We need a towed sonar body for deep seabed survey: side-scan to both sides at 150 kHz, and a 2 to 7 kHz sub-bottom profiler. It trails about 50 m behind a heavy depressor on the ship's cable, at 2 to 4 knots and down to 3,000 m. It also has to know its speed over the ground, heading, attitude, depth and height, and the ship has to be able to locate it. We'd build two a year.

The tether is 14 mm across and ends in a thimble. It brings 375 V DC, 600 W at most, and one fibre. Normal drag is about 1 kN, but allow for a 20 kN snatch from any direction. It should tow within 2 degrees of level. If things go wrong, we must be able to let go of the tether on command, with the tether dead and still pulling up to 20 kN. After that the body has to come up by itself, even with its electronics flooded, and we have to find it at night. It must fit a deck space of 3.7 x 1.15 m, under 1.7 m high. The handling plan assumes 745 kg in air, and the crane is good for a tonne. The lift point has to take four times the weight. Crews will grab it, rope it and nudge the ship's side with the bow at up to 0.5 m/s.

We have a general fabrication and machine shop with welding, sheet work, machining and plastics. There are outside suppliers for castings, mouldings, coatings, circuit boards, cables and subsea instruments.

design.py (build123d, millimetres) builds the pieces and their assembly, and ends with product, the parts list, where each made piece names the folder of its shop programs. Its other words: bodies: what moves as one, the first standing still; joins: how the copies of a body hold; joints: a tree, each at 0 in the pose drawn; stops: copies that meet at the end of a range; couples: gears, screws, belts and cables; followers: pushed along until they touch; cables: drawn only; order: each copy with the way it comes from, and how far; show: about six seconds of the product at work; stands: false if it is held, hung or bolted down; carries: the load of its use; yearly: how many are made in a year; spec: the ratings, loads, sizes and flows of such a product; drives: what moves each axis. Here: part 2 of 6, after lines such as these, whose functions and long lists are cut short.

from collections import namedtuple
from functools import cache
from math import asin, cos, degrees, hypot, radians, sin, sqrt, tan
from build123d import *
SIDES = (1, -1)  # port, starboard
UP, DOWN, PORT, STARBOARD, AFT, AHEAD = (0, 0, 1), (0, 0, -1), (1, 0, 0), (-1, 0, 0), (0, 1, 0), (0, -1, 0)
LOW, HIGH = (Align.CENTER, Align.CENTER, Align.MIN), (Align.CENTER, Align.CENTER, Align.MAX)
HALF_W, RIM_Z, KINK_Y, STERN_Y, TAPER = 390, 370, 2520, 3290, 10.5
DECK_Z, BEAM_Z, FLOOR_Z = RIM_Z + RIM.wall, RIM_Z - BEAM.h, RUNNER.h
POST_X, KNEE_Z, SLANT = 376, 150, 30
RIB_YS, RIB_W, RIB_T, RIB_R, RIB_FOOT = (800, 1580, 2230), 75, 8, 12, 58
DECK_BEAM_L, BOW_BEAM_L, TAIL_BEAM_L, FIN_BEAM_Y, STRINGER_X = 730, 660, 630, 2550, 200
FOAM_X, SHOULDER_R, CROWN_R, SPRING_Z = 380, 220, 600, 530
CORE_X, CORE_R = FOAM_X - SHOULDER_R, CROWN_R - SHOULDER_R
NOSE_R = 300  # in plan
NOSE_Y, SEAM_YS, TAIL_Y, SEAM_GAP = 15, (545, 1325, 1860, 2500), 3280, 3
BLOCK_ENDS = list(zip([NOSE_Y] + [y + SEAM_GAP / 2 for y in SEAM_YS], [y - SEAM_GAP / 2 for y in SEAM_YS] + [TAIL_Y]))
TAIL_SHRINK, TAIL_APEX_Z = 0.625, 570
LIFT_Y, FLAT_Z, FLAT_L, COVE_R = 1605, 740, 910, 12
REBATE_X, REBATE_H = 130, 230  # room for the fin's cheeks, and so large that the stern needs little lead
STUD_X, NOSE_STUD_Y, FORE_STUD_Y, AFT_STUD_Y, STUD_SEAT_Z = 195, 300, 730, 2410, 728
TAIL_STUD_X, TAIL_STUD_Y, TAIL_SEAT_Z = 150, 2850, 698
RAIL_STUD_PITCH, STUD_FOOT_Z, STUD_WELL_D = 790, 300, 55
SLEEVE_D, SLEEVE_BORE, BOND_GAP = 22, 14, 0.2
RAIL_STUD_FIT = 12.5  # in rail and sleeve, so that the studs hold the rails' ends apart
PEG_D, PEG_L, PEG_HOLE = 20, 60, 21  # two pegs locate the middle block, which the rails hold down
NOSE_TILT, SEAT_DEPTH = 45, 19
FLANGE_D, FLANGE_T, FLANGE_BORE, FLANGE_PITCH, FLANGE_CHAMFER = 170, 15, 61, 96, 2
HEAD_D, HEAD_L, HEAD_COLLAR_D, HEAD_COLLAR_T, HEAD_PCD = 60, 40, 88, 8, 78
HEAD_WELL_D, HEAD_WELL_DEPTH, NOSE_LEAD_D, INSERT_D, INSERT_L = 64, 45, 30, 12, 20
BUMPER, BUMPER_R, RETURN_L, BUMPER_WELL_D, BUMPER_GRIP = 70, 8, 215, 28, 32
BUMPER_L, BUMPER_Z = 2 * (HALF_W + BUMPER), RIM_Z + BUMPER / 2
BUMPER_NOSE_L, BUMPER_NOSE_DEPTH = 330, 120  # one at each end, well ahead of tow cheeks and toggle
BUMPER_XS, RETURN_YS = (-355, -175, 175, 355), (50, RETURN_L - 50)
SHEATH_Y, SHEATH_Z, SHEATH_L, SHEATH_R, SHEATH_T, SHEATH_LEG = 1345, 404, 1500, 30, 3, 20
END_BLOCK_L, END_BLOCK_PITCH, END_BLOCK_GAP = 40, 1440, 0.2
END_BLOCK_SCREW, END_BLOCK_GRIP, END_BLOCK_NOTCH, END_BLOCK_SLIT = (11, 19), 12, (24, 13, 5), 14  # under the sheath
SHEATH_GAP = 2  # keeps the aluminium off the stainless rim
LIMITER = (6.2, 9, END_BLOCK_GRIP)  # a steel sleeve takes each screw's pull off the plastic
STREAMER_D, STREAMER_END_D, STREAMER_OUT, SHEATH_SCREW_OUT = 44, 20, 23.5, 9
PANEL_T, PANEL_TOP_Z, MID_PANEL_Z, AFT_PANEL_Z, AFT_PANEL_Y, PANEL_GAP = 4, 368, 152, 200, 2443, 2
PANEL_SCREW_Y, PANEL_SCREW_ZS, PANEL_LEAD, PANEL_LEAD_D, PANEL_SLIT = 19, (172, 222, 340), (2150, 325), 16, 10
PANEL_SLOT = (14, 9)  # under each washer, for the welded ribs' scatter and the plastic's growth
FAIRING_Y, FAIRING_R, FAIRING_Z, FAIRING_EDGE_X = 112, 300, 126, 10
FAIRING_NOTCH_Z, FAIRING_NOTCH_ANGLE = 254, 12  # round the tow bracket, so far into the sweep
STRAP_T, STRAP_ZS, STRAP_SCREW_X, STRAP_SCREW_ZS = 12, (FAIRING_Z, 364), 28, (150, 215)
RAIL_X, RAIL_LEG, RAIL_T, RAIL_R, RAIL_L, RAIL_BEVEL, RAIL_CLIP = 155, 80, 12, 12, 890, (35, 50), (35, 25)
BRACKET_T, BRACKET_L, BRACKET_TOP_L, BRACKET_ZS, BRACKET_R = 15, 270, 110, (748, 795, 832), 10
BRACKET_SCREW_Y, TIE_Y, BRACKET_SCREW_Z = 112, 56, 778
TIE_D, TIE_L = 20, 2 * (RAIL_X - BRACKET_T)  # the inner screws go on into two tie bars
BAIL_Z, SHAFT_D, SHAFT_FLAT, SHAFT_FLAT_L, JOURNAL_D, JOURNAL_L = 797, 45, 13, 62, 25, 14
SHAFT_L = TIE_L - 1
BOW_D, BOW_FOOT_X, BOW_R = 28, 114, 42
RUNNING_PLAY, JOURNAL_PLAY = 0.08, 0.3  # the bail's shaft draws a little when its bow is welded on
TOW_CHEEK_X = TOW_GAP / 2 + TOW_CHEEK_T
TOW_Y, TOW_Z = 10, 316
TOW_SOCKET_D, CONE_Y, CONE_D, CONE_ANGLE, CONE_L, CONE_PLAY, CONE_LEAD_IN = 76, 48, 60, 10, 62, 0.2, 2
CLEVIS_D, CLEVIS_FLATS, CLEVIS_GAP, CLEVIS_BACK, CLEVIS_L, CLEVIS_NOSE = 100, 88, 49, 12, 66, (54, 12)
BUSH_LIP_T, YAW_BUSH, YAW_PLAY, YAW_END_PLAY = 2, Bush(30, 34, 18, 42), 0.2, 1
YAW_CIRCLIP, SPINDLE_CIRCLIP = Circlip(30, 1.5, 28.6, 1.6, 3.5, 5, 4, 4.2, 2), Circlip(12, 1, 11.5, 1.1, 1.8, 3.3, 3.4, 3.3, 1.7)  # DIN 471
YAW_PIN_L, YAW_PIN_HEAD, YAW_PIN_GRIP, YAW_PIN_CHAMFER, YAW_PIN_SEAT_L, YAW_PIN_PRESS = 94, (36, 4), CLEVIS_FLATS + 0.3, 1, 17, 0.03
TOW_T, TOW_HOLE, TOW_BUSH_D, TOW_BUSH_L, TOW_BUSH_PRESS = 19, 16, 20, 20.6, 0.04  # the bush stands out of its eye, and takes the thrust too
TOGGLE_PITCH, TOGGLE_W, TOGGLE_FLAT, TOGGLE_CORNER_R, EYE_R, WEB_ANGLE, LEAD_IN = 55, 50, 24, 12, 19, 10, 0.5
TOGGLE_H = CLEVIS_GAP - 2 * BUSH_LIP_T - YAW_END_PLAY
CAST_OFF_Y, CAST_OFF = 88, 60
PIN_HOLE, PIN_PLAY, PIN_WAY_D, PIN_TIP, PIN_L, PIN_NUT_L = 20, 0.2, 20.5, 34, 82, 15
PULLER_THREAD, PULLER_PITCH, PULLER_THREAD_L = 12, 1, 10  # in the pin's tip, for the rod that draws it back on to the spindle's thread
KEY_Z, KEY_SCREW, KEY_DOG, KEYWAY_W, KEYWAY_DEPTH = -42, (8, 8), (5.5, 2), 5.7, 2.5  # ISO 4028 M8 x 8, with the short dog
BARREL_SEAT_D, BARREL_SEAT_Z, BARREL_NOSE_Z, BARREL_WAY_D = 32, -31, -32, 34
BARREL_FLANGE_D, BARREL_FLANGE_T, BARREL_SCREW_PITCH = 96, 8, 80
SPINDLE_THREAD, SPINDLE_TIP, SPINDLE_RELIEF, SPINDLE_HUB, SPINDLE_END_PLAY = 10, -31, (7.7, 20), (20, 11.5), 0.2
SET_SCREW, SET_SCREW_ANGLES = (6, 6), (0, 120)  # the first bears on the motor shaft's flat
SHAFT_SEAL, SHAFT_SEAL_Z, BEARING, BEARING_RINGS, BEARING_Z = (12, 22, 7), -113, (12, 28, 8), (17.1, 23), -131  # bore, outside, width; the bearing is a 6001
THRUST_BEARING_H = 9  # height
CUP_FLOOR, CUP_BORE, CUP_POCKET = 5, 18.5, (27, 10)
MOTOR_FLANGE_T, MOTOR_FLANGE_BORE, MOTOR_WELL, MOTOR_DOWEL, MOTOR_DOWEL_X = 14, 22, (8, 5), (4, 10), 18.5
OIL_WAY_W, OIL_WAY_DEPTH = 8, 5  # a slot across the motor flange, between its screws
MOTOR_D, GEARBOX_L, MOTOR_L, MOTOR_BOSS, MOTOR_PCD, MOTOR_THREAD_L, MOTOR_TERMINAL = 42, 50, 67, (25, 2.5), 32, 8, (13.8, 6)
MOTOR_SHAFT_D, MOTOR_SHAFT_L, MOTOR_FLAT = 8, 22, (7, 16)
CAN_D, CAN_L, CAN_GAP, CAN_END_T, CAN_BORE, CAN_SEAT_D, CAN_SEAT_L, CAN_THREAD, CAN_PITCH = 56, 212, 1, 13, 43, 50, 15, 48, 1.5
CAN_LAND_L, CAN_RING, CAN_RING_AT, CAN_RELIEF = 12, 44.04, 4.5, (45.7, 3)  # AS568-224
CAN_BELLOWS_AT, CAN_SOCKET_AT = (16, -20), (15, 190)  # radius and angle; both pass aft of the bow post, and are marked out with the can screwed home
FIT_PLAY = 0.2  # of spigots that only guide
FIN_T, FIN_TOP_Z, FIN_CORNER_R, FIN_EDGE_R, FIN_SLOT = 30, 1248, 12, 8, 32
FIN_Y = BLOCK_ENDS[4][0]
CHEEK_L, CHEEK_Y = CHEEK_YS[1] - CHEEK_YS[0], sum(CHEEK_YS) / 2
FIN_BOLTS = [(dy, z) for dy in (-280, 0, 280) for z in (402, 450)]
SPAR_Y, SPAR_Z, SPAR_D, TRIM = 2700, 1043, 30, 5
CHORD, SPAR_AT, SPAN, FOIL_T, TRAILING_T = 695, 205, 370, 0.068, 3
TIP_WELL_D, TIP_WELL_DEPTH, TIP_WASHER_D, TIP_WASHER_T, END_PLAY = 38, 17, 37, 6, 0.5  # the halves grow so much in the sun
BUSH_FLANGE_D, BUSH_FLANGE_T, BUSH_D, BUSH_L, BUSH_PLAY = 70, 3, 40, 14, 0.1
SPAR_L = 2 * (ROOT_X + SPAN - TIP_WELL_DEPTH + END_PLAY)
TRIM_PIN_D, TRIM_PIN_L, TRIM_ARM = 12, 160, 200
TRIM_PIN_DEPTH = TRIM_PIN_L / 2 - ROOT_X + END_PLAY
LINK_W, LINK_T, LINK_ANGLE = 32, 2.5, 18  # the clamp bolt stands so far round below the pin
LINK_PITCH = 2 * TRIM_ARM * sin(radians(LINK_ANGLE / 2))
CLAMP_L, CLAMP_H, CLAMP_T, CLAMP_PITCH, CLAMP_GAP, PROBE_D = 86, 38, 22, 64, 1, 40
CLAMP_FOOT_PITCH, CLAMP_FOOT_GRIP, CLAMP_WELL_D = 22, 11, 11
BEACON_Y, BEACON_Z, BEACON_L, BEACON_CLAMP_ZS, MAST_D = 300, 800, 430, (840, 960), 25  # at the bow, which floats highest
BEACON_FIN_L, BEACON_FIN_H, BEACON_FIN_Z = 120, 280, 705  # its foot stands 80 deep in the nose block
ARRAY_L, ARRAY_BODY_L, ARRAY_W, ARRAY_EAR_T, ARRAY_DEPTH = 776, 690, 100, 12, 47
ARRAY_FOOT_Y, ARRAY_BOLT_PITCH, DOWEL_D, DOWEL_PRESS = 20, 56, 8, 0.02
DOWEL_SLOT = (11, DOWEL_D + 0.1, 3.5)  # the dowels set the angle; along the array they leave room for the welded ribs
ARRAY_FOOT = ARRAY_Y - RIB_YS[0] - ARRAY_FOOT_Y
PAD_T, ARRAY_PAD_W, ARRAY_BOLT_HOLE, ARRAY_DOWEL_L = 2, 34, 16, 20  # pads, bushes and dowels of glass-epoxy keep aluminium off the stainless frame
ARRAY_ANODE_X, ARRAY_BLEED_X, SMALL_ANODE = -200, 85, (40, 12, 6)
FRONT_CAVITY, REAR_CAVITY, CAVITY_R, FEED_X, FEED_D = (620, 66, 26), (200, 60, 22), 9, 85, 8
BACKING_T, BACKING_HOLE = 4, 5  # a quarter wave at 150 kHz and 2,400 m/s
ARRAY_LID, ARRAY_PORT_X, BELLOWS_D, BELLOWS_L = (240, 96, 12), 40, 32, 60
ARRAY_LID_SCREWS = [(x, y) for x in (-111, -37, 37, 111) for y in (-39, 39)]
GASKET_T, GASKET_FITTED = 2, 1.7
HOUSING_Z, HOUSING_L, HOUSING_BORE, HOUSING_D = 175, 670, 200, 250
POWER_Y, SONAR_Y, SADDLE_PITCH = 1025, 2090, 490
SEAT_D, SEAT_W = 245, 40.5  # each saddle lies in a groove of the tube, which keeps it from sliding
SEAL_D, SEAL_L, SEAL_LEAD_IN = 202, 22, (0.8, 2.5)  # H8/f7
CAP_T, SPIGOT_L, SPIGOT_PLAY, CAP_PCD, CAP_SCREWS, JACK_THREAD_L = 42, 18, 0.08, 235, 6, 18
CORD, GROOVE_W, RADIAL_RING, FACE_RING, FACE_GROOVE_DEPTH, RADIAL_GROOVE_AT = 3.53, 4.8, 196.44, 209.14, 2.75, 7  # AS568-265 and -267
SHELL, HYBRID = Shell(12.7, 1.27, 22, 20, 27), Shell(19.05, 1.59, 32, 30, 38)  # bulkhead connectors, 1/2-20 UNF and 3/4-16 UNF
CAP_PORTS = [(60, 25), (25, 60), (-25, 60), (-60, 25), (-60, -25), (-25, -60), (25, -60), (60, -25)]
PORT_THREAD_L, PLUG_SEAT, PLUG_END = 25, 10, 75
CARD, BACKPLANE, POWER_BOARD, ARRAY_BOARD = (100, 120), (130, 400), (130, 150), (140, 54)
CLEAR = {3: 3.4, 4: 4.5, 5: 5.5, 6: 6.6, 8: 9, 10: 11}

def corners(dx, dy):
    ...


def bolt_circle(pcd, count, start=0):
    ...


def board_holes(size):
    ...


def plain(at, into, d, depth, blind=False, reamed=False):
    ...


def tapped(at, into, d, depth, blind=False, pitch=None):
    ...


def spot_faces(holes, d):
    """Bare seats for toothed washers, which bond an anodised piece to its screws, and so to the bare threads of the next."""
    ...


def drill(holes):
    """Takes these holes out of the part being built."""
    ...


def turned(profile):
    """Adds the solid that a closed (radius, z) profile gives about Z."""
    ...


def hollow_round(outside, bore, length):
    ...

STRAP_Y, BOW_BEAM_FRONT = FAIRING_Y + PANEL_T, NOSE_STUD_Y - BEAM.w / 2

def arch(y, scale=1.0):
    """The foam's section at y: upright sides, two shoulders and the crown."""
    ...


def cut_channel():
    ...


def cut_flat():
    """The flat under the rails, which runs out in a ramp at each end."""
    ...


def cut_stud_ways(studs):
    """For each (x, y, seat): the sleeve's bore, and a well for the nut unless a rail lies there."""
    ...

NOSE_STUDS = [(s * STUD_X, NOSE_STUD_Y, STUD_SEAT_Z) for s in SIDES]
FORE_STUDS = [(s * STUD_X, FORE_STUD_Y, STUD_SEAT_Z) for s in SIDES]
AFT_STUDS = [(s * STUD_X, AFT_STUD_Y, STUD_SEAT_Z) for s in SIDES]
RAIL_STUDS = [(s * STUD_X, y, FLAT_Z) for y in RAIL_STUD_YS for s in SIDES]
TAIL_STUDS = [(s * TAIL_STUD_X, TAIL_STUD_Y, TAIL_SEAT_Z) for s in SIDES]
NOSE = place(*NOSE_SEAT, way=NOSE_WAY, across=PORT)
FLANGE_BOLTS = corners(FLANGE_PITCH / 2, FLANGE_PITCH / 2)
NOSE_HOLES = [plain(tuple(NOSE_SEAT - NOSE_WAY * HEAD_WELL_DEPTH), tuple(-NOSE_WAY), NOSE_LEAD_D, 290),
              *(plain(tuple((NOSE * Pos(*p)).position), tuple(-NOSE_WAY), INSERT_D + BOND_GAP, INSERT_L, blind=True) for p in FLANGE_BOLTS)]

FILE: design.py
def make_nose_block():
    """The section, rounded over its front with the shoulders' radius."""
    front, back = BLOCK_ENDS[0]
    with BuildPart() as block:
        with BuildSketch(Plane.XZ.offset(-front - SHOULDER_R)):
            with BuildLine():
                Polyline((-CORE_X, SPRING_Z), (-CORE_X, RIM_Z), (CORE_X, RIM_Z), (CORE_X, SPRING_Z))
                RadiusArc((CORE_X, SPRING_Z), (-CORE_X, SPRING_Z), -CORE_R)
            make_face()
        extrude(amount=back, dir=AFT)
        fillet(block.edges().filter_by(Axis.Z).group_by(Axis.Y)[0], NOSE_R - SHOULDER_R)
        offset(amount=SHOULDER_R, kind=Kind.ARC)
        split(bisect_by=Plane.XY.offset(DECK_Z), keep=Keep.TOP)
        split(bisect_by=Plane.XZ.offset(-back), keep=Keep.TOP)
        cut_channel()
        cut_stud_ways(NOSE_STUDS)
        with BuildSketch(Plane.XY.offset(BEACON_FIN_Z)) as slot:
            with Locations((0, BEACON_Y)):
                SlotOverall(BEACON_FIN_L + BOND_GAP, FIN_T + BOND_GAP, rotation=90)
        extrude(slot.sketch, amount=BEACON_FIN_H, mode=Mode.SUBTRACT)
        with Locations(NOSE):
            Cylinder(FLANGE_D / 2 + 1, 2 * SEAT_DEPTH, align=LOW, mode=Mode.SUBTRACT)
            Cylinder(HEAD_WELL_D / 2, HEAD_WELL_DEPTH, align=HIGH, mode=Mode.SUBTRACT)
        drill(NOSE_HOLES)
    return block.part


def straight_block(ends, studs, holes=()):
    with BuildPart() as block:
        extrude(arch(ends[0]), amount=ends[1] - ends[0], dir=AFT)
        cut_channel()
        cut_flat()
        cut_stud_ways(studs)
        drill(holes)
    return block.part


def make_fore_block():
    return straight_block(BLOCK_ENDS[1], FORE_STUDS + RAIL_STUDS[:2])


PEGS = [(s * STRINGER_X, sum(BLOCK_ENDS[2]) / 2) for s in SIDES]
PEG_HOLES = [plain((*p, DECK_Z), UP, PEG_HOLE, PEG_L, blind=True) for p in PEGS]


def make_mid_block():
    return straight_block(BLOCK_ENDS[2], [], PEG_HOLES)


def make_foam_peg():
    with BuildPart() as peg:
        Cylinder(PEG_D / 2, PEG_L, align=LOW)
        chamfer(peg.edges().group_by(Axis.Z)[-1], 2)
    return peg.part


def make_aft_block():
    return straight_block(BLOCK_ENDS[3], AFT_STUDS + RAIL_STUDS[2:])


def make_port_tail_block():
    front, back = BLOCK_ENDS[4]
    with BuildPart() as block:
        loft([arch(front), arch(back, TAIL_SHRINK)], ruled=True)
        split(bisect_by=Plane.YZ.offset(FIN_SLOT / 2), keep=Keep.TOP)
        with Locations((0, back, DECK_Z)):
            Box(2 * REBATE_X, 2 * back, REBATE_H, align=LOW, mode=Mode.SUBTRACT)
        cut_stud_ways(TAIL_STUDS[:1])
    return block.part


def make_starboard_tail_block():
    with BuildPart() as block:
        mirror(make_port_tail_block(), about=Plane.YZ)
    return block.part


def sleeve(seat, bore=SLEEVE_BORE):
    """Stands on a beam and takes the stud's pull, so that the foam isn't crushed."""
    return hollow_round(SLEEVE_D, bore, seat - RIM_Z)


def make_block_sleeve():
    return sleeve(STUD_SEAT_Z)


def make_rail_sleeve():
    return sleeve(FLAT_Z, RAIL_STUD_FIT)


def make_tail_sleeve():
    return sleeve(TAIL_SEAT_Z)


FLANGE_PROFILE = [(FLANGE_BORE / 2, 0), (FLANGE_D / 2, 0), (FLANGE_D / 2, FLANGE_T - FLANGE_CHAMFER), (FLANGE_D / 2 - FLANGE_CHAMFER, FLANGE_T), (FLANGE_BORE / 2, FLANGE_T)]
FLANGE_HOLES = [*(plain((*p, FLANGE_T), DOWN, CLEAR[6], FLANGE_T) for p in FLANGE_BOLTS), *(tapped((*p, FLANGE_T), DOWN, 4, FLANGE_T) for p in bolt_circle(HEAD_PCD, 6))]


def make_nose_flange():
    with BuildPart() as flange:
        turned(FLANGE_PROFILE)
        drill(FLANGE_HOLES)
    return flange.part


# ================================================================ bumper, side bars, fairings
def bumper_bar(length, screws, round_ends):
    """Lies along X with its back on z = 0; the outer edges are rounded."""
    with BuildPart() as bar:
        Box(length, BUMPER, BUMPER, align=LOW)
        outer = bar.edges().group_by(Axis.Z)[-1]
        fillet(outer if round_ends else outer.filter_by(Axis.X), BUMPER_R)
        with Locations(*[(x, 0, BUMPER) for x in screws]):
            CounterBoreHole(CLEAR[6] / 2, BUMPER_WELL_D / 2, BUMPER - BUMPER_GRIP)
    return bar.part


RETURN_XS = [y - RETURN_L / 2 for y in RETURN_YS]


def make_bumper():
    """Its two noses take the ship's side; the gap between them leaves the shackle free to swing up."""
    with BuildPart() as bumper:
        add(bumper_bar(BUMPER_L, BUMPER_XS, True))
        with Locations(*[(s * (BUMPER_L - BUMPER_NOSE_L) / 2, 0, 0) for s in SIDES]):
            Box(BUMPER_NOSE_L, BUMPER, BUMPER_NOSE_DEPTH, align=LOW)
        fillet(bumper.edges().group_by(Axis.Z)[-1], BUMPER_R)
        with Locations(*[(x, 0, BUMPER_NOSE_DEPTH) for x in BUMPER_XS]):
            CounterBoreHole(CLEAR[6] / 2, BUMPER_WELL_D / 2, BUMPER_NOSE_DEPTH - BUMPER_GRIP)
    return bumper.part


def make_bumper_return():
    return bumper_bar(RETURN_L, RETURN_XS, False)


def d_shape(radius):
    """A side bar's outline: X points outboard from the rim, Y up."""
    with BuildSketch(mode=Mode.PRIVATE) as outline:
        with BuildLine():
            Polyline((SHEATH_LEG, radius), (0, radius), (0, -radius), (SHEATH_LEG, -radius))
            ThreePointArc((SHEATH_LEG, -radius), (SHEATH_LEG + radius, 0), (SHEATH_LEG, radius))
        make_face()
    return outline.sketch


SHEATH_HOLES = [plain((SHEATH_SCREW_OUT, -SHEATH_R, s * END_BLOCK_PITCH / 2), AFT, CLEAR[4], SHEATH_T) for s in SIDES]


def make_hydrophone_sheath():
    with BuildPart() as sheath:
        extrude(d_shape(SHEATH_R), amount=SHEATH_L / 2, both=True)
        extrude(d_shape(SHEATH_R - SHEATH_T), amount=SHEATH_L / 2, both=True, mode=Mode.SUBTRACT)
        split(bisect_by=Plane.YZ.offset(SHEATH_GAP), keep=Keep.TOP)
        drill(SHEATH_HOLES)
    return sheath.part


END_BLOCK_R = SHEATH_R - SHEATH_T - END_BLOCK_GAP
END_BLOCK_SEATS = [(END_BLOCK_GRIP, END_BLOCK_SCREW[1], s * END_BLOCK_SCREW[0]) for s in SIDES]
END_BLOCK_X = SHEATH_LEG + END_BLOCK_R
END_BLOCK_NOTCHES = [(y + (END_BLOCK_NOTCH[0] - END_BLOCK_NOTCH[1]) / 2, z) for _, y, z in END_BLOCK_SEATS]
END_BLOCK_HOLES = [*(plain((0, y, z), PORT, LIMITER[1] + 0.1, x) for x, y, z in END_BLOCK_SEATS), tapped((SHEATH_SCREW_OUT, -END_BLOCK_R, 0), AFT, 4, 11, blind=True)]


def make_hydrophone_block():
    """The hydrophone's lead goes in through the slit, which the sheath then shuts."""
    with BuildPart() as block:
        extrude(d_shape(END_BLOCK_R), amount=END_BLOCK_L / 2, both=True)
        with Locations((STREAMER_OUT, 0)):
            Cylinder(STREAMER_END_D / 2 + 0.1, END_BLOCK_L, mode=Mode.SUBTRACT)
            Box(END_BLOCK_X, END_BLOCK_SLIT, END_BLOCK_L, align=(Align.MIN, Align.CENTER, Align.CENTER), mode=Mode.SUBTRACT)
        with BuildSketch(Plane.YZ.offset(END_BLOCK_GRIP)):
            with Locations(*END_BLOCK_NOTCHES):
                RectangleRounded(*END_BLOCK_NOTCH)
        extrude(amount=END_BLOCK_X, mode=Mode.SUBTRACT)
        drill(END_BLOCK_HOLES)
    return block.part


def fairing_holes(side):
    return [plain((side * STRAP_SCREW_X, FAIRING_Y, z), AFT, CLEAR[6], PANEL_T) for z in STRAP_SCREW_ZS]


FAIRING_SLOTS = [(RIB_YS[0] - PANEL_SCREW_Y, z) for z in PANEL_SCREW_ZS[::2]]
FAIRING_X, FAIRING_END_Y = POST_X + PANEL_T, RIB_YS[0] - PANEL_GAP / 2


def bow_fairing(side):
    """A sheet that sweeps round from under the tow bracket to the first rib."""
    with BuildPart() as fairing:
        with BuildSketch(Plane.XY.offset(FAIRING_Z)):
            with BuildLine():
                skins = [[(side * FAIRING_EDGE_X, FAIRING_Y + t), (side * (FAIRING_X - t), FAIRING_Y + t), (side * (FAIRING_X - t), FAIRING_END_Y)] for t in (0, PANEL_T)]
                FilletPolyline(*skins[0], radius=FAIRING_R)
                FilletPolyline(*skins[1], radius=FAIRING_R - PANEL_T)
                Line(skins[0][0], skins[1][0])
                Line(skins[0][-1], skins[1][-1])
            make_face()
        extrude(amount=PANEL_TOP_Z - FAIRING_Z, dir=UP)
        with BuildSketch(Plane.XY.offset(FAIRING_NOTCH_Z)):
            x, y = FAIRING_X - FAIRING_R, FAIRING_Y + FAIRING_R  # the middle of the sweep
            Polygon(*[(0, 0), (side * (x + y * tan(radians(FAIRING_NOTCH_ANGLE))), 0), (side * x, y), (0, y)][::side], align=None)
        extrude(amount=PANEL_TOP_Z - FAIRING_NOTCH_Z, dir=UP, mode=Mode.SUBTRACT)
        with BuildSketch(Plane.YZ):
            with Locations(*FAIRING_SLOTS):
                SlotOverall(*PANEL_SLOT)
        extrude(amount=side * HALF_W, mode=Mode.SUBTRACT)
        drill(fairing_holes(side))
    return fairing.part


def make_port_bow_fairing():
    return bow_fairing(1)


def make_starboard_bow_fairing():
    return bow_fairing(-1)


MID_PANEL_SCREWS = [(y, z) for y in (RIB_YS[0] + PANEL_SCREW_Y, RIB_YS[1] - PANEL_SCREW_Y) for z in PANEL_SCREW_ZS[::2]]
AFT_PANEL_SCREWS = [(y + PANEL_SCREW_Y, z) for y in RIB_YS[1:] for z in PANEL_SCREW_ZS[1:]]

def side_panel(front, back, bottom, screws, lead_holes=()):
    """X is aft and Y up. A lead leaves its grommet through a slit, so that the panel comes off without unplugging it."""
    with BuildPart() as panel:
        with BuildSketch():
            with Locations((front, bottom)):
                RectangleRounded(back - front, PANEL_TOP_Z - bottom, 4, align=Align.MIN)
            with Locations(*screws):
                SlotOverall(*PANEL_SLOT, mode=Mode.SUBTRACT)
            for hole in lead_holes:
                with Locations(hole):
                    Circle(PANEL_LEAD_D / 2, mode=Mode.SUBTRACT)
                    Rectangle(PANEL_SLIT, PANEL_TOP_Z - hole[1], align=(Align.CENTER, Align.MIN), mode=Mode.SUBTRACT)
        extrude(amount=PANEL_T)
    return panel.part


def make_mid_panel():
    return side_panel(RIB_YS[0] + PANEL_GAP / 2, RIB_YS[1] - PANEL_GAP / 2, MID_PANEL_Z, MID_PANEL_SCREWS)


def make_aft_panel():
    return side_panel(RIB_YS[1] + PANEL_GAP / 2, AFT_PANEL_Y, AFT_PANEL_Z, AFT_PANEL_SCREWS, [PANEL_LEAD])


# ================================================================ lift
RAIL_HOLES = [*(plain((STUD_X - RAIL_X, s * RAIL_STUD_PITCH / 2, RAIL_T), DOWN, RAIL_STUD_FIT, RAIL_T) for s in SIDES),
              *(plain((0, s * y, BRACKET_SCREW_Z - FLAT_Z), PORT, CLEAR[10], RAIL_T) for y in (BRACKET_SCREW_Y, TIE_Y) for s in SIDES)]


def make_rail():
    """A folded angle along Y, with its heel on the origin and its corners cut off. Tied to its fellow, it carries 180 MPa at four times the weight in air."""
    with BuildPart() as rail:
        with BuildSketch(Plane.XZ):
            with BuildLine():
                FilletPolyline((0, RAIL_LEG), (0, 0), (RAIL_LEG, 0), radius=RAIL_R + RAIL_T)
                FilletPolyline((RAIL_T, RAIL_LEG), (RAIL_T, RAIL_T), (RAIL_LEG, RAIL_T), radius=RAIL_R)
                Line((0, RAIL_LEG), (RAIL_T, RAIL_LEG))
                Line((RAIL_LEG, 0), (RAIL_LEG, RAIL_T))
            make_face()
        extrude(amount=RAIL_L / 2, both=True)
        for end in SIDES:
            tip = end * RAIL_L / 2
            with BuildSketch(Plane.YZ):
                Polygon((tip, RAIL_LEG), (tip - end * RAIL_BEVEL[0], RAIL_LEG), (tip, RAIL_LEG - RAIL_BEVEL[1]), align=None)
            extrude(amount=RAIL_T, dir=PORT, mode=Mode.SUBTRACT)
            with BuildSketch():
                Polygon((RAIL_LEG, tip), (RAIL_LEG, tip - end * RAIL_CLIP[0]), (RAIL_LEG - RAIL_CLIP[1], tip), align=None)
            extrude(amount=RAIL_T, dir=UP, mode=Mode.SUBTRACT)
        drill(RAIL_HOLES)
    return rail.part


BRACKET_THREADS = [tapped((s * BRACKET_SCREW_Y, BRACKET_SCREW_Z - BAIL_Z, BRACKET_T), DOWN, 10, BRACKET_T) for s in SIDES]
BRACKET_TIE_HOLES = [plain((s * TIE_Y, BRACKET_SCREW_Z - BAIL_Z, BRACKET_T), DOWN, CLEAR[10], BRACKET_T) for s in SIDES]
BRACKET_HOLES = [plain((0, 0, BRACKET_T), DOWN, JOURNAL_D, BRACKET_T, reamed=True), *BRACKET_THREADS, *BRACKET_TIE_HOLES]


def make_lift_bracket():
    foot, waist, top = (z - BAIL_Z for z in BRACKET_ZS)
    with BuildPart() as bracket:
        with BuildSketch() as outline:
            Polygon((-BRACKET_L / 2, foot), (BRACKET_L / 2, foot), (BRACKET_L / 2, waist), (BRACKET_TOP_L / 2, top), (-BRACKET_TOP_L / 2, top), (-BRACKET_L / 2, waist), align=None)
            fillet(outline.vertices(), BRACKET_R)
        extrude(amount=BRACKET_T)
        drill(BRACKET_HOLES)
    return bracket.part


TIE_HOLES = [tapped((0, 0, s * TIE_L / 2), (0, 0, -s), 10, 27, blind=True) for s in SIDES]


def make_tie_bar():
    """Two keep the rails from spreading and twisting, and so keep the shaft in its brackets."""
    with BuildPart() as tie:
        Cylinder(TIE_D / 2, TIE_L)
        drill(TIE_HOLES)
    return tie.part


JOURNAL_R = (JOURNAL_D - JOURNAL_PLAY) / 2
SHAFT_END = [(JOURNAL_R - 1, SHAFT_L / 2 + JOURNAL_L), (JOURNAL_R, SHAFT_L / 2 + JOURNAL_L - 1), (JOURNAL_R, SHAFT_L / 2), (SHAFT_D / 2, SHAFT_L / 2)]


def make_bail_shaft():
    """Along Z, with a flat on +Y at each end for the bow."""
    with BuildPart() as shaft:
        turned([(0, SHAFT_END[0][1]), *SHAFT_END, *((r, -z) for r, z in SHAFT_END[::-1]), (0, -SHAFT_END[0][1])])
        with Locations(*[(0, SHAFT_FLAT, s * (SHAFT_L - SHAFT_FLAT_L) / 2) for s in SIDES]):
            Box(SHAFT_D, SHAFT_D, SHAFT_FLAT_L, align=(Align.CENTER, Align.MIN, Align.CENTER), mode=Mode.SUBTRACT)
    return shaft.part


def make_bail_bow():
    """A right-angled V in the XY plane, its feet milled flat on y = 0. Four times the weight in air gives 190 MPa inside its crown."""
    reach = BOW_FOOT_X + BOW_D
    with BuildPart() as bow:
        with BuildLine() as path:
            FilletPolyline((reach, -BOW_D), (0, BOW_FOOT_X), (-reach, -BOW_D), radius=BOW_R)
        with BuildSketch(Plane(origin=(reach, -BOW_D, 0), z_dir=(-1, 1, 0))):
            Circle(BOW_D / 2)
        sweep(path=path.line)
        split(bisect_by=Plane.XZ, keep=Keep.BOTTOM)
    return bow.part


# ================================================================ tow joint; socket and head have Z ahead from the socket's mouth, and Y up
TOW_SOCKET_L, YAW_Z, CROSS_Z = STRAP_Y - CONE_Y, CONE_Y - TOW_Y, CONE_Y - CAST_OFF_Y
TOW_SOCKET_HOLE = plain((BARREL_SEAT_Z, 0, CROSS_Z), PORT, PIN_HOLE, TOW_SOCKET_D / 2 - BARREL_SEAT_Z, reamed=True)
BARREL_SEAT = plain((-TOW_SOCKET_D / 2, 0, CROSS_Z), PORT, BARREL_SEAT_D, TOW_SOCKET_D / 2 + BARREL_SEAT_Z, blind=True)


def on_cone(depth, play=0):
    return (CONE_D - play) / 2 - depth * tan(radians(CONE_ANGLE)), -depth


CONE_BORE = [(CONE_D / 2 + CONE_LEAD_IN, 0), on_cone(CONE_LEAD_IN), on_cone(TOW_SOCKET_L)]
CONE_STEM = [(on_cone(CONE_L)[0] - CONE_LEAD_IN, -CONE_L), on_cone(CONE_L - CONE_LEAD_IN, CONE_PLAY), on_cone(CONE_LEAD_IN / 2, CONE_PLAY), ((CONE_D + CONE_LEAD_IN) / 2, 0)]
CLEVIS_FRONT = [(CLEVIS_NOSE[0] / 2, CLEVIS_L), (CLEVIS_D / 2, CLEVIS_L - CLEVIS_NOSE[1])]
YAW_HOLE = plain((0, CLEVIS_FLATS / 2, YAW_Z), AHEAD, YAW_BUSH.bore, CLEVIS_FLATS)
PIN_WAY = plain((CONE_D / 2, 0, CROSS_Z), STARBOARD, PIN_WAY_D, CONE_D)


def make_tow_socket():
    """Welded through the bow web and on to the strap, with a bar through its cross hole and both cheeks. Cone and cross hole have a bonded PTFE film, on which the cone is too steep to stick."""
    with BuildPart() as socket:
        turned([*CONE_BORE, (TOW_SOCKET_D / 2, -TOW_SOCKET_L), (TOW_SOCKET_D / 2, 0)])
        drill([BARREL_SEAT, TOW_SOCKET_HOLE])
    return socket.part


def make_tow_head():
    """A clevis for the toggle, on a cone that the release's pin holds in its socket; cast off, it stays on the tether. At any angle, 20 kN gives the cone 90 MPa and a lug 130 at most.

    Cone, shoulder and cross hole have a bonded PTFE film, so that it leaves the socket under a pull from the side too.
    """
    with BuildPart() as head:
        turned([(0, -CONE_L), *CONE_STEM, (CLEVIS_D / 2, 0), *CLEVIS_FRONT[::-1], (0, CLEVIS_L)])
        with Locations((0, 0, CLEVIS_BACK)):
            Box(CLEVIS_D, CLEVIS_GAP, CLEVIS_L, align=LOW, mode=Mode.SUBTRACT)
        Box(2 * CLEVIS_D, CLEVIS_FLATS, 4 * CLEVIS_L, mode=Mode.INTERSECT)
        drill([YAW_HOLE, PIN_WAY])
    return head.part


TOGGLE_EYE = plain((TOGGLE_PITCH, TOW_T / 2, 0), AHEAD, TOW_BUSH_D, TOW_T, reamed=True)
WEB_TIP = (TOGGLE_PITCH + EYE_R * sin(radians(WEB_ANGLE)), EYE_R * cos(radians(WEB_ANGLE)))
WEB_ROOT = (WEB_TIP[0] - (TOGGLE_H / 2 - WEB_TIP[1]) / tan(radians(WEB_ANGLE)), TOGGLE_H / 2)


def toggle_plan(length=TOGGLE_PITCH + EYE_R + 1):
    with BuildSketch(mode=Mode.PRIVATE) as outline:
        Circle(TOGGLE_W / 2)
        Rectangle(length, TOGGLE_W, align=(Align.MIN, Align.CENTER))
        with Locations(*[(TOGGLE_FLAT, side * (TOW_T + TOGGLE_W) / 2) for side in SIDES]):
            RectangleRounded(length, TOGGLE_W, TOGGLE_CORNER_R, align=(Align.MIN, Align.CENTER), mode=Mode.SUBTRACT)
    return outline.sketch


def make_tow_toggle():
    """A barrel about Z, with a bush in each end, and a web that tapers to an eye about Y; its flats stop on the tow head. At any angle, 20 kN gives the web 110 MPa and a bush 80 at most."""
    half = [(-TOGGLE_W, TOGGLE_H / 2), WEB_ROOT, WEB_TIP]
    with BuildPart() as toggle:
        extrude(toggle_plan(), amount=TOGGLE_H / 2, both=True)
        with BuildSketch(Plane.XZ):
            Polygon(*((x, -z) for x, z in half), *half[::-1], align=None)
            with Locations((TOGGLE_PITCH, 0)):
                Circle(EYE_R)
        extrude(amount=TOGGLE_W, both=True, mode=Mode.INTERSECT)
        Cylinder(YAW_BUSH.d / 2, TOGGLE_H, mode=Mode.SUBTRACT)
        chamfer(toggle.edges(Select.LAST).filter_by(GeomType.CIRCLE), LEAD_IN)
        drill([TOGGLE_EYE])
    return toggle.part


YAW_PIN_R = (YAW_BUSH.bore - YAW_PLAY) / 2
YAW_PIN_SEAT = [(YAW_PIN_R, -YAW_PIN_SEAT_L - YAW_PIN_CHAMFER), *(((YAW_BUSH.bore + YAW_PIN_PRESS) / 2, z) for z in (-YAW_PIN_SEAT_L, 0))]


def ring_groove(root, z, width):
    """Takes a groove out of the part being built, from this diameter outward and from z up."""
    with BuildSketch(Plane.XY.offset(z)) as ring:
        Circle(root)
        Circle(root / 2, mode=Mode.SUBTRACT)
    extrude(ring.sketch, amount=width, mode=Mode.SUBTRACT)


def make_yaw_pin():
    """Its head bears on z = 0; it is pressed into the upper lug, and has a circlip under the lower. A snatch of 20 kN bends it with 120 MPa at most."""
    with BuildPart() as pin:
        turned([(0, -YAW_PIN_L), (YAW_PIN_R, -YAW_PIN_L), *YAW_PIN_SEAT, (0, 0)])
        chamfer(pin.edges().filter_by(GeomType.CIRCLE).sort_by(Axis.Z)[0], YAW_PIN_CHAMFER)
        Cylinder(YAW_PIN_HEAD[0] / 2, YAW_PIN_HEAD[1], align=LOW)
        ring_groove(YAW_CIRCLIP.groove, -YAW_PIN_GRIP - YAW_CIRCLIP.groove_w, YAW_CIRCLIP.groove_w)
    return pin.part


# ================================================================ tow release: a gear motor in oil turns a spindle, which draws the pin out of the cone; X is up
PIN_R, PIN_TAIL, BARREL_R = (PIN_HOLE - PIN_PLAY) / 2, PIN_TIP - PIN_L, (BARREL_SEAT_D - FIT_PLAY) / 2
PIN_BORE, PIN_NUT = plain((0, 0, PIN_TIP), DOWN, CLEAR[SPINDLE_THREAD], PIN_L - PIN_NUT_L, blind=True), tapped((0, 0, PIN_TAIL), UP, SPINDLE_THREAD, PIN_NUT_L)
PIN_PULLER = tapped((0, 0, PIN_TIP), DOWN, PULLER_THREAD, PULLER_THREAD_L, pitch=PULLER_PITCH)
KEYWAY_Z, KEYWAY_L = KEY_Z + CAST_OFF / 2, CAST_OFF + KEY_DOG[0]


def make_tow_release_pin():
    """Its tail is the spindle's nut; the keyway keeps it from turning, and holds it captive. In double shear, 20 kN gives it 61 MPa at most; no pull of the tether works it loose."""
    with BuildPart() as pin:
        with Locations((0, 0, PIN_TAIL)):
            Cylinder(PIN_R, PIN_L, align=LOW)
        chamfer(pin.edges().filter_by(GeomType.CIRCLE), 2 * LEAD_IN)
        with BuildSketch(Plane.YZ.offset(KEYWAY_DEPTH - PIN_R)):
            with Locations((0, KEYWAY_Z)):
                SlotOverall(KEYWAY_L, KEYWAY_W, rotation=90)
        extrude(amount=-PIN_R, mode=Mode.SUBTRACT)
        drill([PIN_BORE, PIN_NUT, PIN_PULLER])
    return pin.part


BARREL_BACK_Z, BEARING_FRONT_Z, CUP_T = -TOW_CHEEK_X - BARREL_FLANGE_T, BEARING_Z + BEARING[2], CUP_FLOOR + CUP_POCKET[1]
HUB_Z, CUP_Z = BEARING_Z - CUP_FLOOR - THRUST_BEARING_H, BEARING_Z - CUP_T
MOTOR_Z = CUP_Z - MOTOR_FLANGE_T
CAN_LAND_R, CAN_LAND_Z, CAN_GROOVE_Z = (CAN_SEAT_D - SPIGOT_PLAY) / 2, BARREL_BACK_Z - CAN_LAND_L, BARREL_BACK_Z - CAN_RING_AT - GROOVE_W
CAN_GROOVE_D = CAN_SEAT_D - 2 * FACE_GROOVE_DEPTH
BARREL_NOSE = [(BARREL_R - LEAD_IN, BARREL_NOSE_Z), (BARREL_R, BARREL_NOSE_Z - LEAD_IN), (BARREL_R, -TOW_CHEEK_X), (BARREL_FLANGE_D / 2, -TOW_CHEEK_X)]
BARREL_SPIGOT = [(CAN_THREAD / 2 - 1, BEARING_Z), (CAN_THREAD / 2, BEARING_Z + 1), (CAN_THREAD / 2, CAN_LAND_Z), (CAN_LAND_R, CAN_LAND_Z), (CAN_LAND_R, BARREL_BACK_Z), (BARREL_FLANGE_D / 2, BARREL_BACK_Z)]
BARREL_SEATS = [(BEARING[1] / 2 + LEAD_IN, BEARING_Z), (BEARING[1] / 2, BEARING_Z + LEAD_IN), (BEARING[1] / 2, BEARING_FRONT_Z), (SHAFT_SEAL[1] / 2 + LEAD_IN, BEARING_FRONT_Z),
                (SHAFT_SEAL[1] / 2, BEARING_FRONT_Z + 3 * LEAD_IN), (SHAFT_SEAL[1] / 2, SHAFT_SEAL_Z), (PIN_HOLE / 2, SHAFT_SEAL_Z)]
BARREL_HOLES = [plain((s * BARREL_SCREW_PITCH / 2, 0, BARREL_BACK_Z), UP, 7, BARREL_FLANGE_T) for s in SIDES]  # coarse, for the welded bracket's scatter
BARREL_DOWEL_HOLE = plain((MOTOR_DOWEL_X, 0, BEARING_Z), UP, MOTOR_DOWEL[0] - DOWEL_PRESS, MOTOR_DOWEL[1] / 2 + 2, blind=True, reamed=True)
KEY_HOLE = tapped((-BARREL_R, 0, KEY_Z), PORT, KEY_SCREW[0], BARREL_R - PIN_HOLE / 2 + 1)


def make_tow_release_barrel():
    """Its nose stands in the tow socket and its flange on the cheek. The pin's bore floods; seal and bearing sit behind it, and the motor's can screws on over them."""
    with BuildPart() as guide:
        turned([(PIN_HOLE / 2, BARREL_NOSE_Z), *BARREL_SEATS[::-1], *BARREL_SPIGOT, *BARREL_NOSE[::-1]])
        ring_groove(CAN_GROOVE_D, CAN_GROOVE_Z, GROOVE_W)
        ring_groove(CAN_RELIEF[0], CAN_LAND_Z - CAN_RELIEF[1], CAN_RELIEF[1])
        Box(2 * BARREL_FLANGE_D, CAN_D, -4 * BEARING_Z, mode=Mode.INTERSECT)
        drill([*BARREL_HOLES, BARREL_DOWEL_HOLE, KEY_HOLE])
    return guide.part


JOURNAL_Z, SPINDLE_END, SPINDLE_CIRCLIP_Z = SHAFT_SEAL_Z + 1, HUB_Z - SPINDLE_HUB[1], BEARING_FRONT_Z + SPINDLE_END_PLAY
SPINDLE_PROFILE = [(SPINDLE_THREAD / 2 - 1, SPINDLE_TIP), (SPINDLE_THREAD / 2, SPINDLE_TIP - 1), (SPINDLE_THREAD / 2, JOURNAL_Z), (BEARING[0] / 2, JOURNAL_Z - 3), (BEARING[0] / 2, HUB_Z),
                   (SPINDLE_HUB[0] / 2, HUB_Z), (SPINDLE_HUB[0] / 2, SPINDLE_END)]
SPINDLE_BORE = plain((0, 0, SPINDLE_END), UP, MOTOR_SHAFT_D, MOTOR_Z + MOTOR_SHAFT_L + 2 - SPINDLE_END, blind=True, reamed=True)
SET_SCREW_HOLES = [tapped((x, y, HUB_Z - SPINDLE_HUB[1] / 2), Vector(-x, -y).normalized(), SET_SCREW[0], (SPINDLE_HUB[0] - MOTOR_SHAFT_D) / 2 + 1.5)
                   for angle in SET_SCREW_ANGLES for x, y in bolt_circle(SPINDLE_HUB[0], 1, angle)]
SET_SCREW_TIPS = (MOTOR_FLAT[0] - MOTOR_SHAFT_D / 2, MOTOR_SHAFT_D / 2)  # from the axis


def make_tow_release_spindle():
    """Its hub is set on the motor's shaft, and bears on the thrust bearing as it draws the pin. The PTFE-coated M10 thread locks itself.

    Just short of the keyway's end the pin runs off the thread into the long relief, and the motor spins free.
    """
    with BuildPart() as spindle:
        turned([(0, SPINDLE_END), *SPINDLE_PROFILE[::-1], (0, SPINDLE_TIP)])
        ring_groove(SPINDLE_RELIEF[0], JOURNAL_Z, SPINDLE_RELIEF[1])
        ring_groove(SPINDLE_CIRCLIP.groove, SPINDLE_CIRCLIP_Z, SPINDLE_CIRCLIP.groove_w)
        drill([SPINDLE_BORE, *SET_SCREW_HOLES])
    return spindle.part


CAN_CORE_R = (CAN_THREAD - CAN_PITCH) / 2
MOTOR_FLANGE_R, MOTOR_SEAT = CAN_CORE_R - FIT_PLAY / 2, (MOTOR_BOSS[0] + 0.1, MOTOR_BOSS[1] + 0.5)
MOTOR_SCREWS = bolt_circle(MOTOR_PCD, 4, 45)
MOTOR_WELLS = [plain((*p, MOTOR_FLANGE_T), DOWN, *MOTOR_WELL, blind=True) for p in MOTOR_SCREWS]
MOTOR_FLANGE_HOLES = [plain((*p, MOTOR_FLANGE_T), DOWN, CLEAR[4], MOTOR_FLANGE_T) for p in MOTOR_SCREWS]
MOTOR_DOWEL_HOLE = plain((-MOTOR_DOWEL_X, 0, MOTOR_FLANGE_T), DOWN, CLEAR[MOTOR_DOWEL[0]], MOTOR_FLANGE_T)
CUP_OUTSIDE = [(MOTOR_FLANGE_R - LEAD_IN, 0), (MOTOR_FLANGE_R, LEAD_IN), (MOTOR_FLANGE_R, CUP_T)]
CUP_INSIDE = [(CUP_POCKET[0] / 2 + LEAD_IN, 0), (CUP_POCKET[0] / 2, LEAD_IN), (CUP_POCKET[0] / 2, CUP_POCKET[1]), (CUP_BORE / 2, CUP_POCKET[1])]
CUP_DOWEL_WAY = plain((MOTOR_DOWEL_X, 0, 0), UP, CLEAR[MOTOR_DOWEL[0]], CUP_T)
CUP_DOWEL_HOLE = BARREL_DOWEL_HOLE._replace(at=(-MOTOR_DOWEL_X, 0, 0))


def make_thrust_cup():
    """The motor flange lies on z = 0. Its floor leads the thrust bearing's load into the barrel's end, and holds the 6001 in; it sits on the barrel's dowel, and has one of its own for the flange."""
    with BuildPart() as cup:
        turned([*CUP_OUTSIDE, (CUP_BORE / 2, CUP_T), *CUP_INSIDE[::-1]])
        drill([CUP_DOWEL_WAY, CUP_DOWEL_HOLE])
    return cup.part


def make_motor_flange():
    """The motor lies on z = 0. The can's shoulder presses flange and thrust cup on the barrel, and a dowel takes the torque.

    The slot leads the can's oil past the gearbox to the bearings, so that the shaft seal has the sea's pressure on both sides.
    """
    with BuildPart() as flange:
        Cylinder(MOTOR_FLANGE_R, MOTOR_FLANGE_T, align=LOW)
        drill([plain((0, 0, 0), UP, MOTOR_FLANGE_BORE, MOTOR_FLANGE_T), plain((0, 0, 0), UP, *MOTOR_SEAT), *MOTOR_WELLS, *MOTOR_FLANGE_HOLES, MOTOR_DOWEL_HOLE])
        Box(OIL_WAY_W, CAN_D, OIL_WAY_DEPTH, align=LOW, mode=Mode.SUBTRACT)
    return flange.part


CAN_Z, CAN_THREAD_END = BARREL_BACK_Z - CAN_GAP, BEARING_Z - 2 * CAN_PITCH
CAN_END = CAN_Z - CAN_L
CAN_INSIDE = [(CAN_SEAT_D / 2 + SEAL_LEAD_IN[0], CAN_Z), (CAN_SEAT_D / 2, CAN_Z - SEAL_LEAD_IN[1]), (CAN_SEAT_D / 2, CAN_Z - CAN_SEAT_L), (CAN_CORE_R, CAN_Z - CAN_SEAT_L), (CAN_CORE_R, MOTOR_Z),
              (CAN_BORE / 2, MOTOR_Z), (CAN_BORE / 2, CAN_END + CAN_END_T)]
CAN_PORTS = [tapped((*bolt_circle(2 * r, 1, angle)[0], CAN_END), UP, d, CAN_END_T, pitch=pitch) for (r, angle), d, pitch in ((CAN_BELLOWS_AT, 10, 1), (CAN_SOCKET_AT, SHELL.stud, SHELL.pitch))]


def make_motor_can():
    """It is filled with oil through the bellows' port, and so bears no pressure."""
    with BuildPart() as can:
        turned([(0, CAN_END), (CAN_D / 2, CAN_END), (CAN_D / 2, CAN_Z), *CAN_INSIDE, (0, CAN_END + CAN_END_T)])
        drill([tapped((0, 0, CAN_Z), DOWN, CAN_THREAD, CAN_Z - CAN_THREAD_END, pitch=CAN_PITCH), *CAN_PORTS])
    return can.part


# ================================================================ tail
FIN_HOLES = [plain((CHEEK_Y + dy - SPAR_Y, z - SPAR_Z, FIN_T / 2), DOWN, CLEAR[10], FIN_T) for dy, z in FIN_BOLTS]
BEACON_FIN_HOLES = [plain((FIN_T / 2, s * CLAMP_FOOT_PITCH / 2, z - BEACON_FIN_Z), STARBOARD, CLEAR[6], FIN_T) for z in BEACON_CLAMP_ZS for s in SIDES]
TRIM_SLOT_W = TRIM_PIN_D + 0.2


def make_fin():
    """X is aft and Y up, from the spar."""
    with BuildPart() as fin:
        with BuildSketch():
            with Locations((FIN_Y - SPAR_Y, DECK_Z - SPAR_Z)):
                RectangleRounded(TAIL_Y - FIN_Y, FIN_TOP_Z - DECK_Z, FIN_CORNER_R, align=Align.MIN)
        extrude(amount=FIN_T / 2, both=True)
        fillet(fin.edges().filter_by(Axis.Z, reverse=True), FIN_EDGE_R)
        with BuildSketch():
            Circle(BUSH_D / 2)
            for middle in (0, -LINK_ANGLE):  # for the pin, and for the clamp bolt
                SlotArc(Edge.make_circle(TRIM_ARM, start_angle=-TRIM, end_angle=TRIM).rotate(Axis.Z, middle), TRIM_SLOT_W)
        extrude(amount=FIN_T, both=True, mode=Mode.SUBTRACT)
        drill(FIN_HOLES)
    return fin.part


def make_beacon_fin():
    """Stands in the nose block and carries strobe and radio beacon; its ends are round, as the router leaves the slot."""
    with BuildPart() as fin:
        with BuildSketch():
            SlotOverall(BEACON_FIN_L, FIN_T, rotation=90)
        extrude(amount=BEACON_FIN_H)
        fillet(fin.edges().group_by(Axis.Z)[-1], FIN_EDGE_R)
        drill(BEACON_FIN_HOLES)
    return fin.part


def foil(u):
    """A point (aft of the spar, half thickness) of the four-digit NACA section; u runs from 0 at the nose to 1 at the tail."""
    s = u * u
    half = 5 * FOIL_T * CHORD * (0.2969 * u - 0.126 * s - 0.3516 * s**2 + 0.2843 * s**3 - 0.1036 * s**4) + s * TRAILING_T / 2
    return s * CHORD - SPAR_AT, half


TAILPLANE_HOLES = [plain((SPAN, 0, 0), STARBOARD, TIP_WELL_D, TIP_WELL_DEPTH), plain((0, 0, 0), PORT, SPAR_D + 0.3, SPAN / 2),
                   plain((SPAN - TIP_WELL_DEPTH, 0, 0), STARBOARD, SPAR_D + 0.3, SPAN / 2), plain((0, TRIM_ARM, 0), PORT, TRIM_PIN_D + 0.1, TRIM_PIN_DEPTH, blind=True)]


def make_tailplane():
    """The root lies on x = 0; the section is symmetric, so one piece serves both sides."""
    steps = [k / 30 for k in range(-30, 31)]
    points = [(foil(abs(u))[0], foil(abs(u))[1] * (1 if u > 0 else -1)) for u in steps]
    with BuildPart() as wing:
        with BuildSketch(Plane.YZ) as section:
            add(Face(Wire([Edge.make_spline([Vector(*p) for p in points], parameters=steps), Edge.make_line(points[-1], points[0])])))
        extrude(section.sketch, amount=SPAN, dir=PORT)
        drill(TAILPLANE_HOLES)
    return wing.part


def make_tip_washer():
    """Is screwed hard on to the spar's end, and keeps the tailplane on."""
    return hollow_round(TIP_WASHER_D, CLEAR[10], TIP_WASHER_T)


SPAR_HOLES = [tapped((0, 0, s * SPAR_L / 2), (0, 0, -s), 10, 30, blind=True) for s in SIDES]


def make_spar():
    """Bright-drawn bar; it bears a wave's slam of 2.5 m/s on the planes."""
    with BuildPart() as spar:
        Cylinder(SPAR_D / 2, SPAR_L)
        drill(SPAR_HOLES)
    return spar.part


BUSH_R, BUSH_BORE_R = (BUSH_D - BUSH_PLAY) / 2, SPAR_D / 2 + 0.08


def make_trim_bush():
    """Its flange is caught between fin and tailplane."""
    with BuildPart() as bush:
        turned([(BUSH_BORE_R, -BUSH_FLANGE_T), (BUSH_FLANGE_D / 2, -BUSH_FLANGE_T), (BUSH_FLANGE_D / 2, 0), (BUSH_R, 0), (BUSH_R, BUSH_L - 1.5), (BUSH_R - 0.5, BUSH_L), (BUSH_BORE_R, BUSH_L)])
    return bush.part


def make_trim_pin():
    with BuildPart() as pin:
        Cylinder(TRIM_PIN_D / 2, TRIM_PIN_L)
    return pin.part


def make_trim_link():
    """Hangs on the pin. One on each face of the fin, clamped with 8 kN, hold 600 N m; the flow gives 15 and a hand 100."""
    with BuildPart() as link:
        with BuildSketch():
            SlotCenterToCenter(LINK_PITCH, LINK_W)
            for side, d in zip(SIDES, (TRIM_SLOT_W, CLEAR[10])):
                with Locations((side * LINK_PITCH / 2, 0)):
                    Circle(d / 2, mode=Mode.SUBTRACT)
        extrude(amount=LINK_T)
    return link.part


CLAMP_AXIS = CLAMP_H + CLAMP_GAP / 2
CLAMP_CAP_HOLES = [plain((s * CLAMP_PITCH / 2, 0, 0), AFT, CLEAR[6], CLAMP_H) for s in SIDES]
CLAMP_FOOT_HOLES = [plain((CLAMP_FOOT_PITCH / 2, 0, 0), AFT, CLEAR[6], CLAMP_H), tapped((-CLAMP_FOOT_PITCH / 2, 0, 0), AFT, 6, CLAMP_H)]
CLAMP_FACE_HOLES = [*(tapped((s * CLAMP_PITCH / 2, CLAMP_H, 0), AHEAD, 6, 20, blind=True) for s in SIDES),
                    plain((CLAMP_FOOT_PITCH / 2, CLAMP_H, 0), AHEAD, CLAMP_WELL_D, CLAMP_H - CLAMP_FOOT_GRIP, blind=True)]


def clamp_half(bore, holes):
    """Its back lies on y = 0; base and cap leave a slit, so that the screws squeeze the tube."""
    with BuildPart() as clamp:
        with BuildSketch():
            RectangleRounded(CLAMP_L, CLAMP_H, 3, align=(Align.CENTER, Align.MIN))
            with Locations((0, CLAMP_AXIS)):
                Circle(bore / 2, mode=Mode.SUBTRACT)
        extrude(amount=CLAMP_T / 2, both=True)
        drill(holes)
    return clamp.part


def make_clamp_base():
    """Two stand back to back on a plate, and each is screwed to the other."""
    return clamp_half(PROBE_D, CLAMP_FOOT_HOLES + CLAMP_FACE_HOLES)


def make_clamp_cap():
    return clamp_half(PROBE_D, CLAMP_CAP_HOLES)


def make_mast_clamp_base():
    return clamp_half(MAST_D, CLAMP_FOOT_HOLES + CLAMP_FACE_HOLES)


def make_mast_clamp_cap():
    return clamp_half(MAST_D, CLAMP_CAP_HOLES)


# ================================================================ side-scan array: X along it, Z the way it looks
ARRAY_LID_Z = -ARRAY_DEPTH - GASKET_FITTED
BACKING_Z, REAR_FLOOR_Z = ARRAY_EAR_T - FRONT_CAVITY[2], REAR_CAVITY[2] - ARRAY_DEPTH

CERAMIC_Z = BACKING_Z + BACKING_T
ARRAY_FRONT_HOLES = [plain((x, y, ARRAY_EAR_T), DOWN, ARRAY_BOLT_HOLE, ARRAY_EAR_T) for x, y in corners(ARRAY_FOOT, ARRAY_BOLT_PITCH / 2)]
ARRAY_ANODE_HOLE = tapped((ARRAY_ANODE_X, 0, -ARRAY_DEPTH), UP, 6, 16, blind=True)
ARRAY_REAR_HOLES = [*(tapped((*p, -ARRAY_DEPTH), UP, 5, 14, blind=True) for p in ARRAY_LID_SCREWS), *(tapped((*p, REAR_FLOOR_Z), UP, 3, 7, blind=True) for p in board_holes(ARRAY_BOARD)),
                    *(plain((s * FEED_X, 0, REAR_FLOOR_Z), UP, FEED_D, BACKING_Z - REAR_FLOOR_Z) for s in SIDES), ARRAY_ANODE_HOLE]


def make_array_housing():
    """The ceramic is potted on its backing in the front cavity; the rear one holds the interface board, in oil that a bellows keeps at sea pressure."""
    with BuildPart() as housing:
        Box(ARRAY_L, ARRAY_W, ARRAY_EAR_T, align=LOW)
        Box(ARRAY_BODY_L, ARRAY_W, ARRAY_DEPTH, align=HIGH)
        with BuildSketch(Plane.XY.offset(BACKING_Z)):
            RectangleRounded(*FRONT_CAVITY[:2], CAVITY_R)
        extrude(amount=FRONT_CAVITY[2], mode=Mode.SUBTRACT)
        with BuildSketch(Plane.XY.offset(-ARRAY_DEPTH)):
            RectangleRounded(*REAR_CAVITY[:2], CAVITY_R)
        extrude(amount=REAR_CAVITY[2], mode=Mode.SUBTRACT)
        with BuildSketch():
            with GridLocations(2 * ARRAY_FOOT, 0, 2, 1):
                RectangleRounded(*DOWEL_SLOT)
        extrude(amount=ARRAY_EAR_T, mode=Mode.SUBTRACT)
        drill(ARRAY_FRONT_HOLES + ARRAY_REAR_HOLES)
    return housing.part


def make_array_backing():
    """Syntactic foam of 1 MRayl. A quarter wave thick, it loads every element's back far less than the sea does its face, whatever metal lies behind, and keeps the ping out of the housing."""
    with BuildPart() as backing:
        with BuildSketch():
            RectangleRounded(FRONT_CAVITY[0] - 2 * BOND_GAP, FRONT_CAVITY[1] - 2 * BOND_GAP, CAVITY_R)
            with GridLocations(2 * FEED_X, 0, 2, 1):
                Circle(BACKING_HOLE / 2, mode=Mode.SUBTRACT)
        extrude(amount=BACKING_T)
    return backing.part


def make_array_window():
    """Polyurethane, poured under vacuum: it fills the front cavity round the rows and leaves no air. The feed holes, under the ceramic, fill with oil from behind."""
    with BuildPart() as window:
        with BuildSketch():
            RectangleRounded(*FRONT_CAVITY[:2], CAVITY_R)
        extrude(amount=FRONT_CAVITY[2] - BACKING_T)
        add(make_ceramic_rows(), mode=Mode.SUBTRACT)
    return window.part


def make_array_pad():
    with BuildPart() as pad:
        with BuildSketch():
            RectangleRounded(ARRAY_PAD_W, ARRAY_W, 4)
            Circle(DOWEL_D / 2 + 0.25, mode=Mode.SUBTRACT)
            with GridLocations(0, ARRAY_BOLT_PITCH, 1, 2):
                Circle(CLEAR[10] / 2, mode=Mode.SUBTRACT)
        extrude(amount=PAD_T)
    return pad.part


def lid(size, thickness, holes, opening=None):
    """A flat lid or, with an opening, its gasket."""
    with BuildPart() as plate:
        with BuildSketch():
            RectangleRounded(*size, 4)
            if opening:
                RectangleRounded(*opening, CAVITY_R, mode=Mode.SUBTRACT)
        extrude(amount=thickness)
        drill(holes)
    return plate.part


ARRAY_PORTS = [tapped((s * ARRAY_PORT_X, 0, 0), UP, SHELL.stud, ARRAY_LID[2], pitch=SHELL.pitch) for s in SIDES]
ARRAY_SCREW_HOLES = [plain((*p, 0), UP, CLEAR[5], ARRAY_LID[2]) for p in ARRAY_LID_SCREWS]
ARRAY_LID_HOLES = [*ARRAY_SCREW_HOLES, *ARRAY_PORTS, tapped((0, 0, 0), UP, 10, ARRAY_LID[2], pitch=1), tapped((ARRAY_BLEED_X, 0, 0), UP, 6, ARRAY_LID[2])]  # for the bellows, and to bleed it
ARRAY_SPOT_FACES = spot_faces([ARRAY_SCREW_HOLES[0], ARRAY_SCREW_HOLES[-1]], 5)


def make_array_lid():
    return lid(ARRAY_LID[:2], ARRAY_LID[2], ARRAY_LID_HOLES + ARRAY_SPOT_FACES)


def make_array_gasket():
    return lid(ARRAY_LID[:2], GASKET_T, ARRAY_SCREW_HOLES, REAR_CAVITY[:2])


# ================================================================ pressure housings
TUBE_END = HOUSING_L / 2
SEAT_ZS = (SADDLE_PITCH + SEAT_W) / 2, (SADDLE_PITCH - SEAT_W) / 2
TUBE_OUTSIDE = [(HOUSING_D / 2 - 1, TUBE_END), (HOUSING_D / 2, TUBE_END - 1), (HOUSING_D / 2, SEAT_ZS[0]), (SEAT_D / 2, SEAT_ZS[0]), (SEAT_D / 2, SEAT_ZS[1]), (HOUSING_D / 2, SEAT_ZS[1])]
TUBE_INSIDE = [(SEAL_D / 2 + SEAL_LEAD_IN[0], TUBE_END), (SEAL_D / 2, TUBE_END - SEAL_LEAD_IN[1]), (SEAL_D / 2, TUBE_END - SEAL_L), (HOUSING_BORE / 2, TUBE_END - SEAL_L - 2)]
TUBE_HOLES = [tapped((*p, s * TUBE_END), (0, 0, -s), 6, 15, blind=True) for s in SIDES for p in bolt_circle(CAP_PCD, CAP_SCREWS)]


def make_housing_tube():
    end = TUBE_INSIDE[::-1] + TUBE_OUTSIDE
    with BuildPart() as tube:
        turned(end + [(r, -z) for r, z in end[::-1]])
        drill(TUBE_HOLES)
    return tube.part


SPIGOT_R = (SEAL_D - SPIGOT_PLAY) / 2
CAP_HOLES = [plain((*p, -CAP_T), UP, CLEAR[6], CAP_T) for p in bolt_circle(CAP_PCD, CAP_SCREWS)]
JACK_HOLES = [hole for p in bolt_circle(CAP_PCD, 3, 30)  # three M6 screws in these push the cap off its tube
              for hole in (plain((*p, 0), DOWN, CLEAR[6], CAP_T - JACK_THREAD_L, blind=True), tapped((*p, -CAP_T), UP, 6, JACK_THREAD_L))]
PORT_HOLES = [hole for p in CAP_PORTS for hole in (tapped((*p, -CAP_T), UP, SHELL.stud, PORT_THREAD_L, pitch=SHELL.pitch), plain((*p, -CAP_T), UP, round(SHELL.stud - SHELL.pitch, 1), CAP_T + SPIGOT_L))]
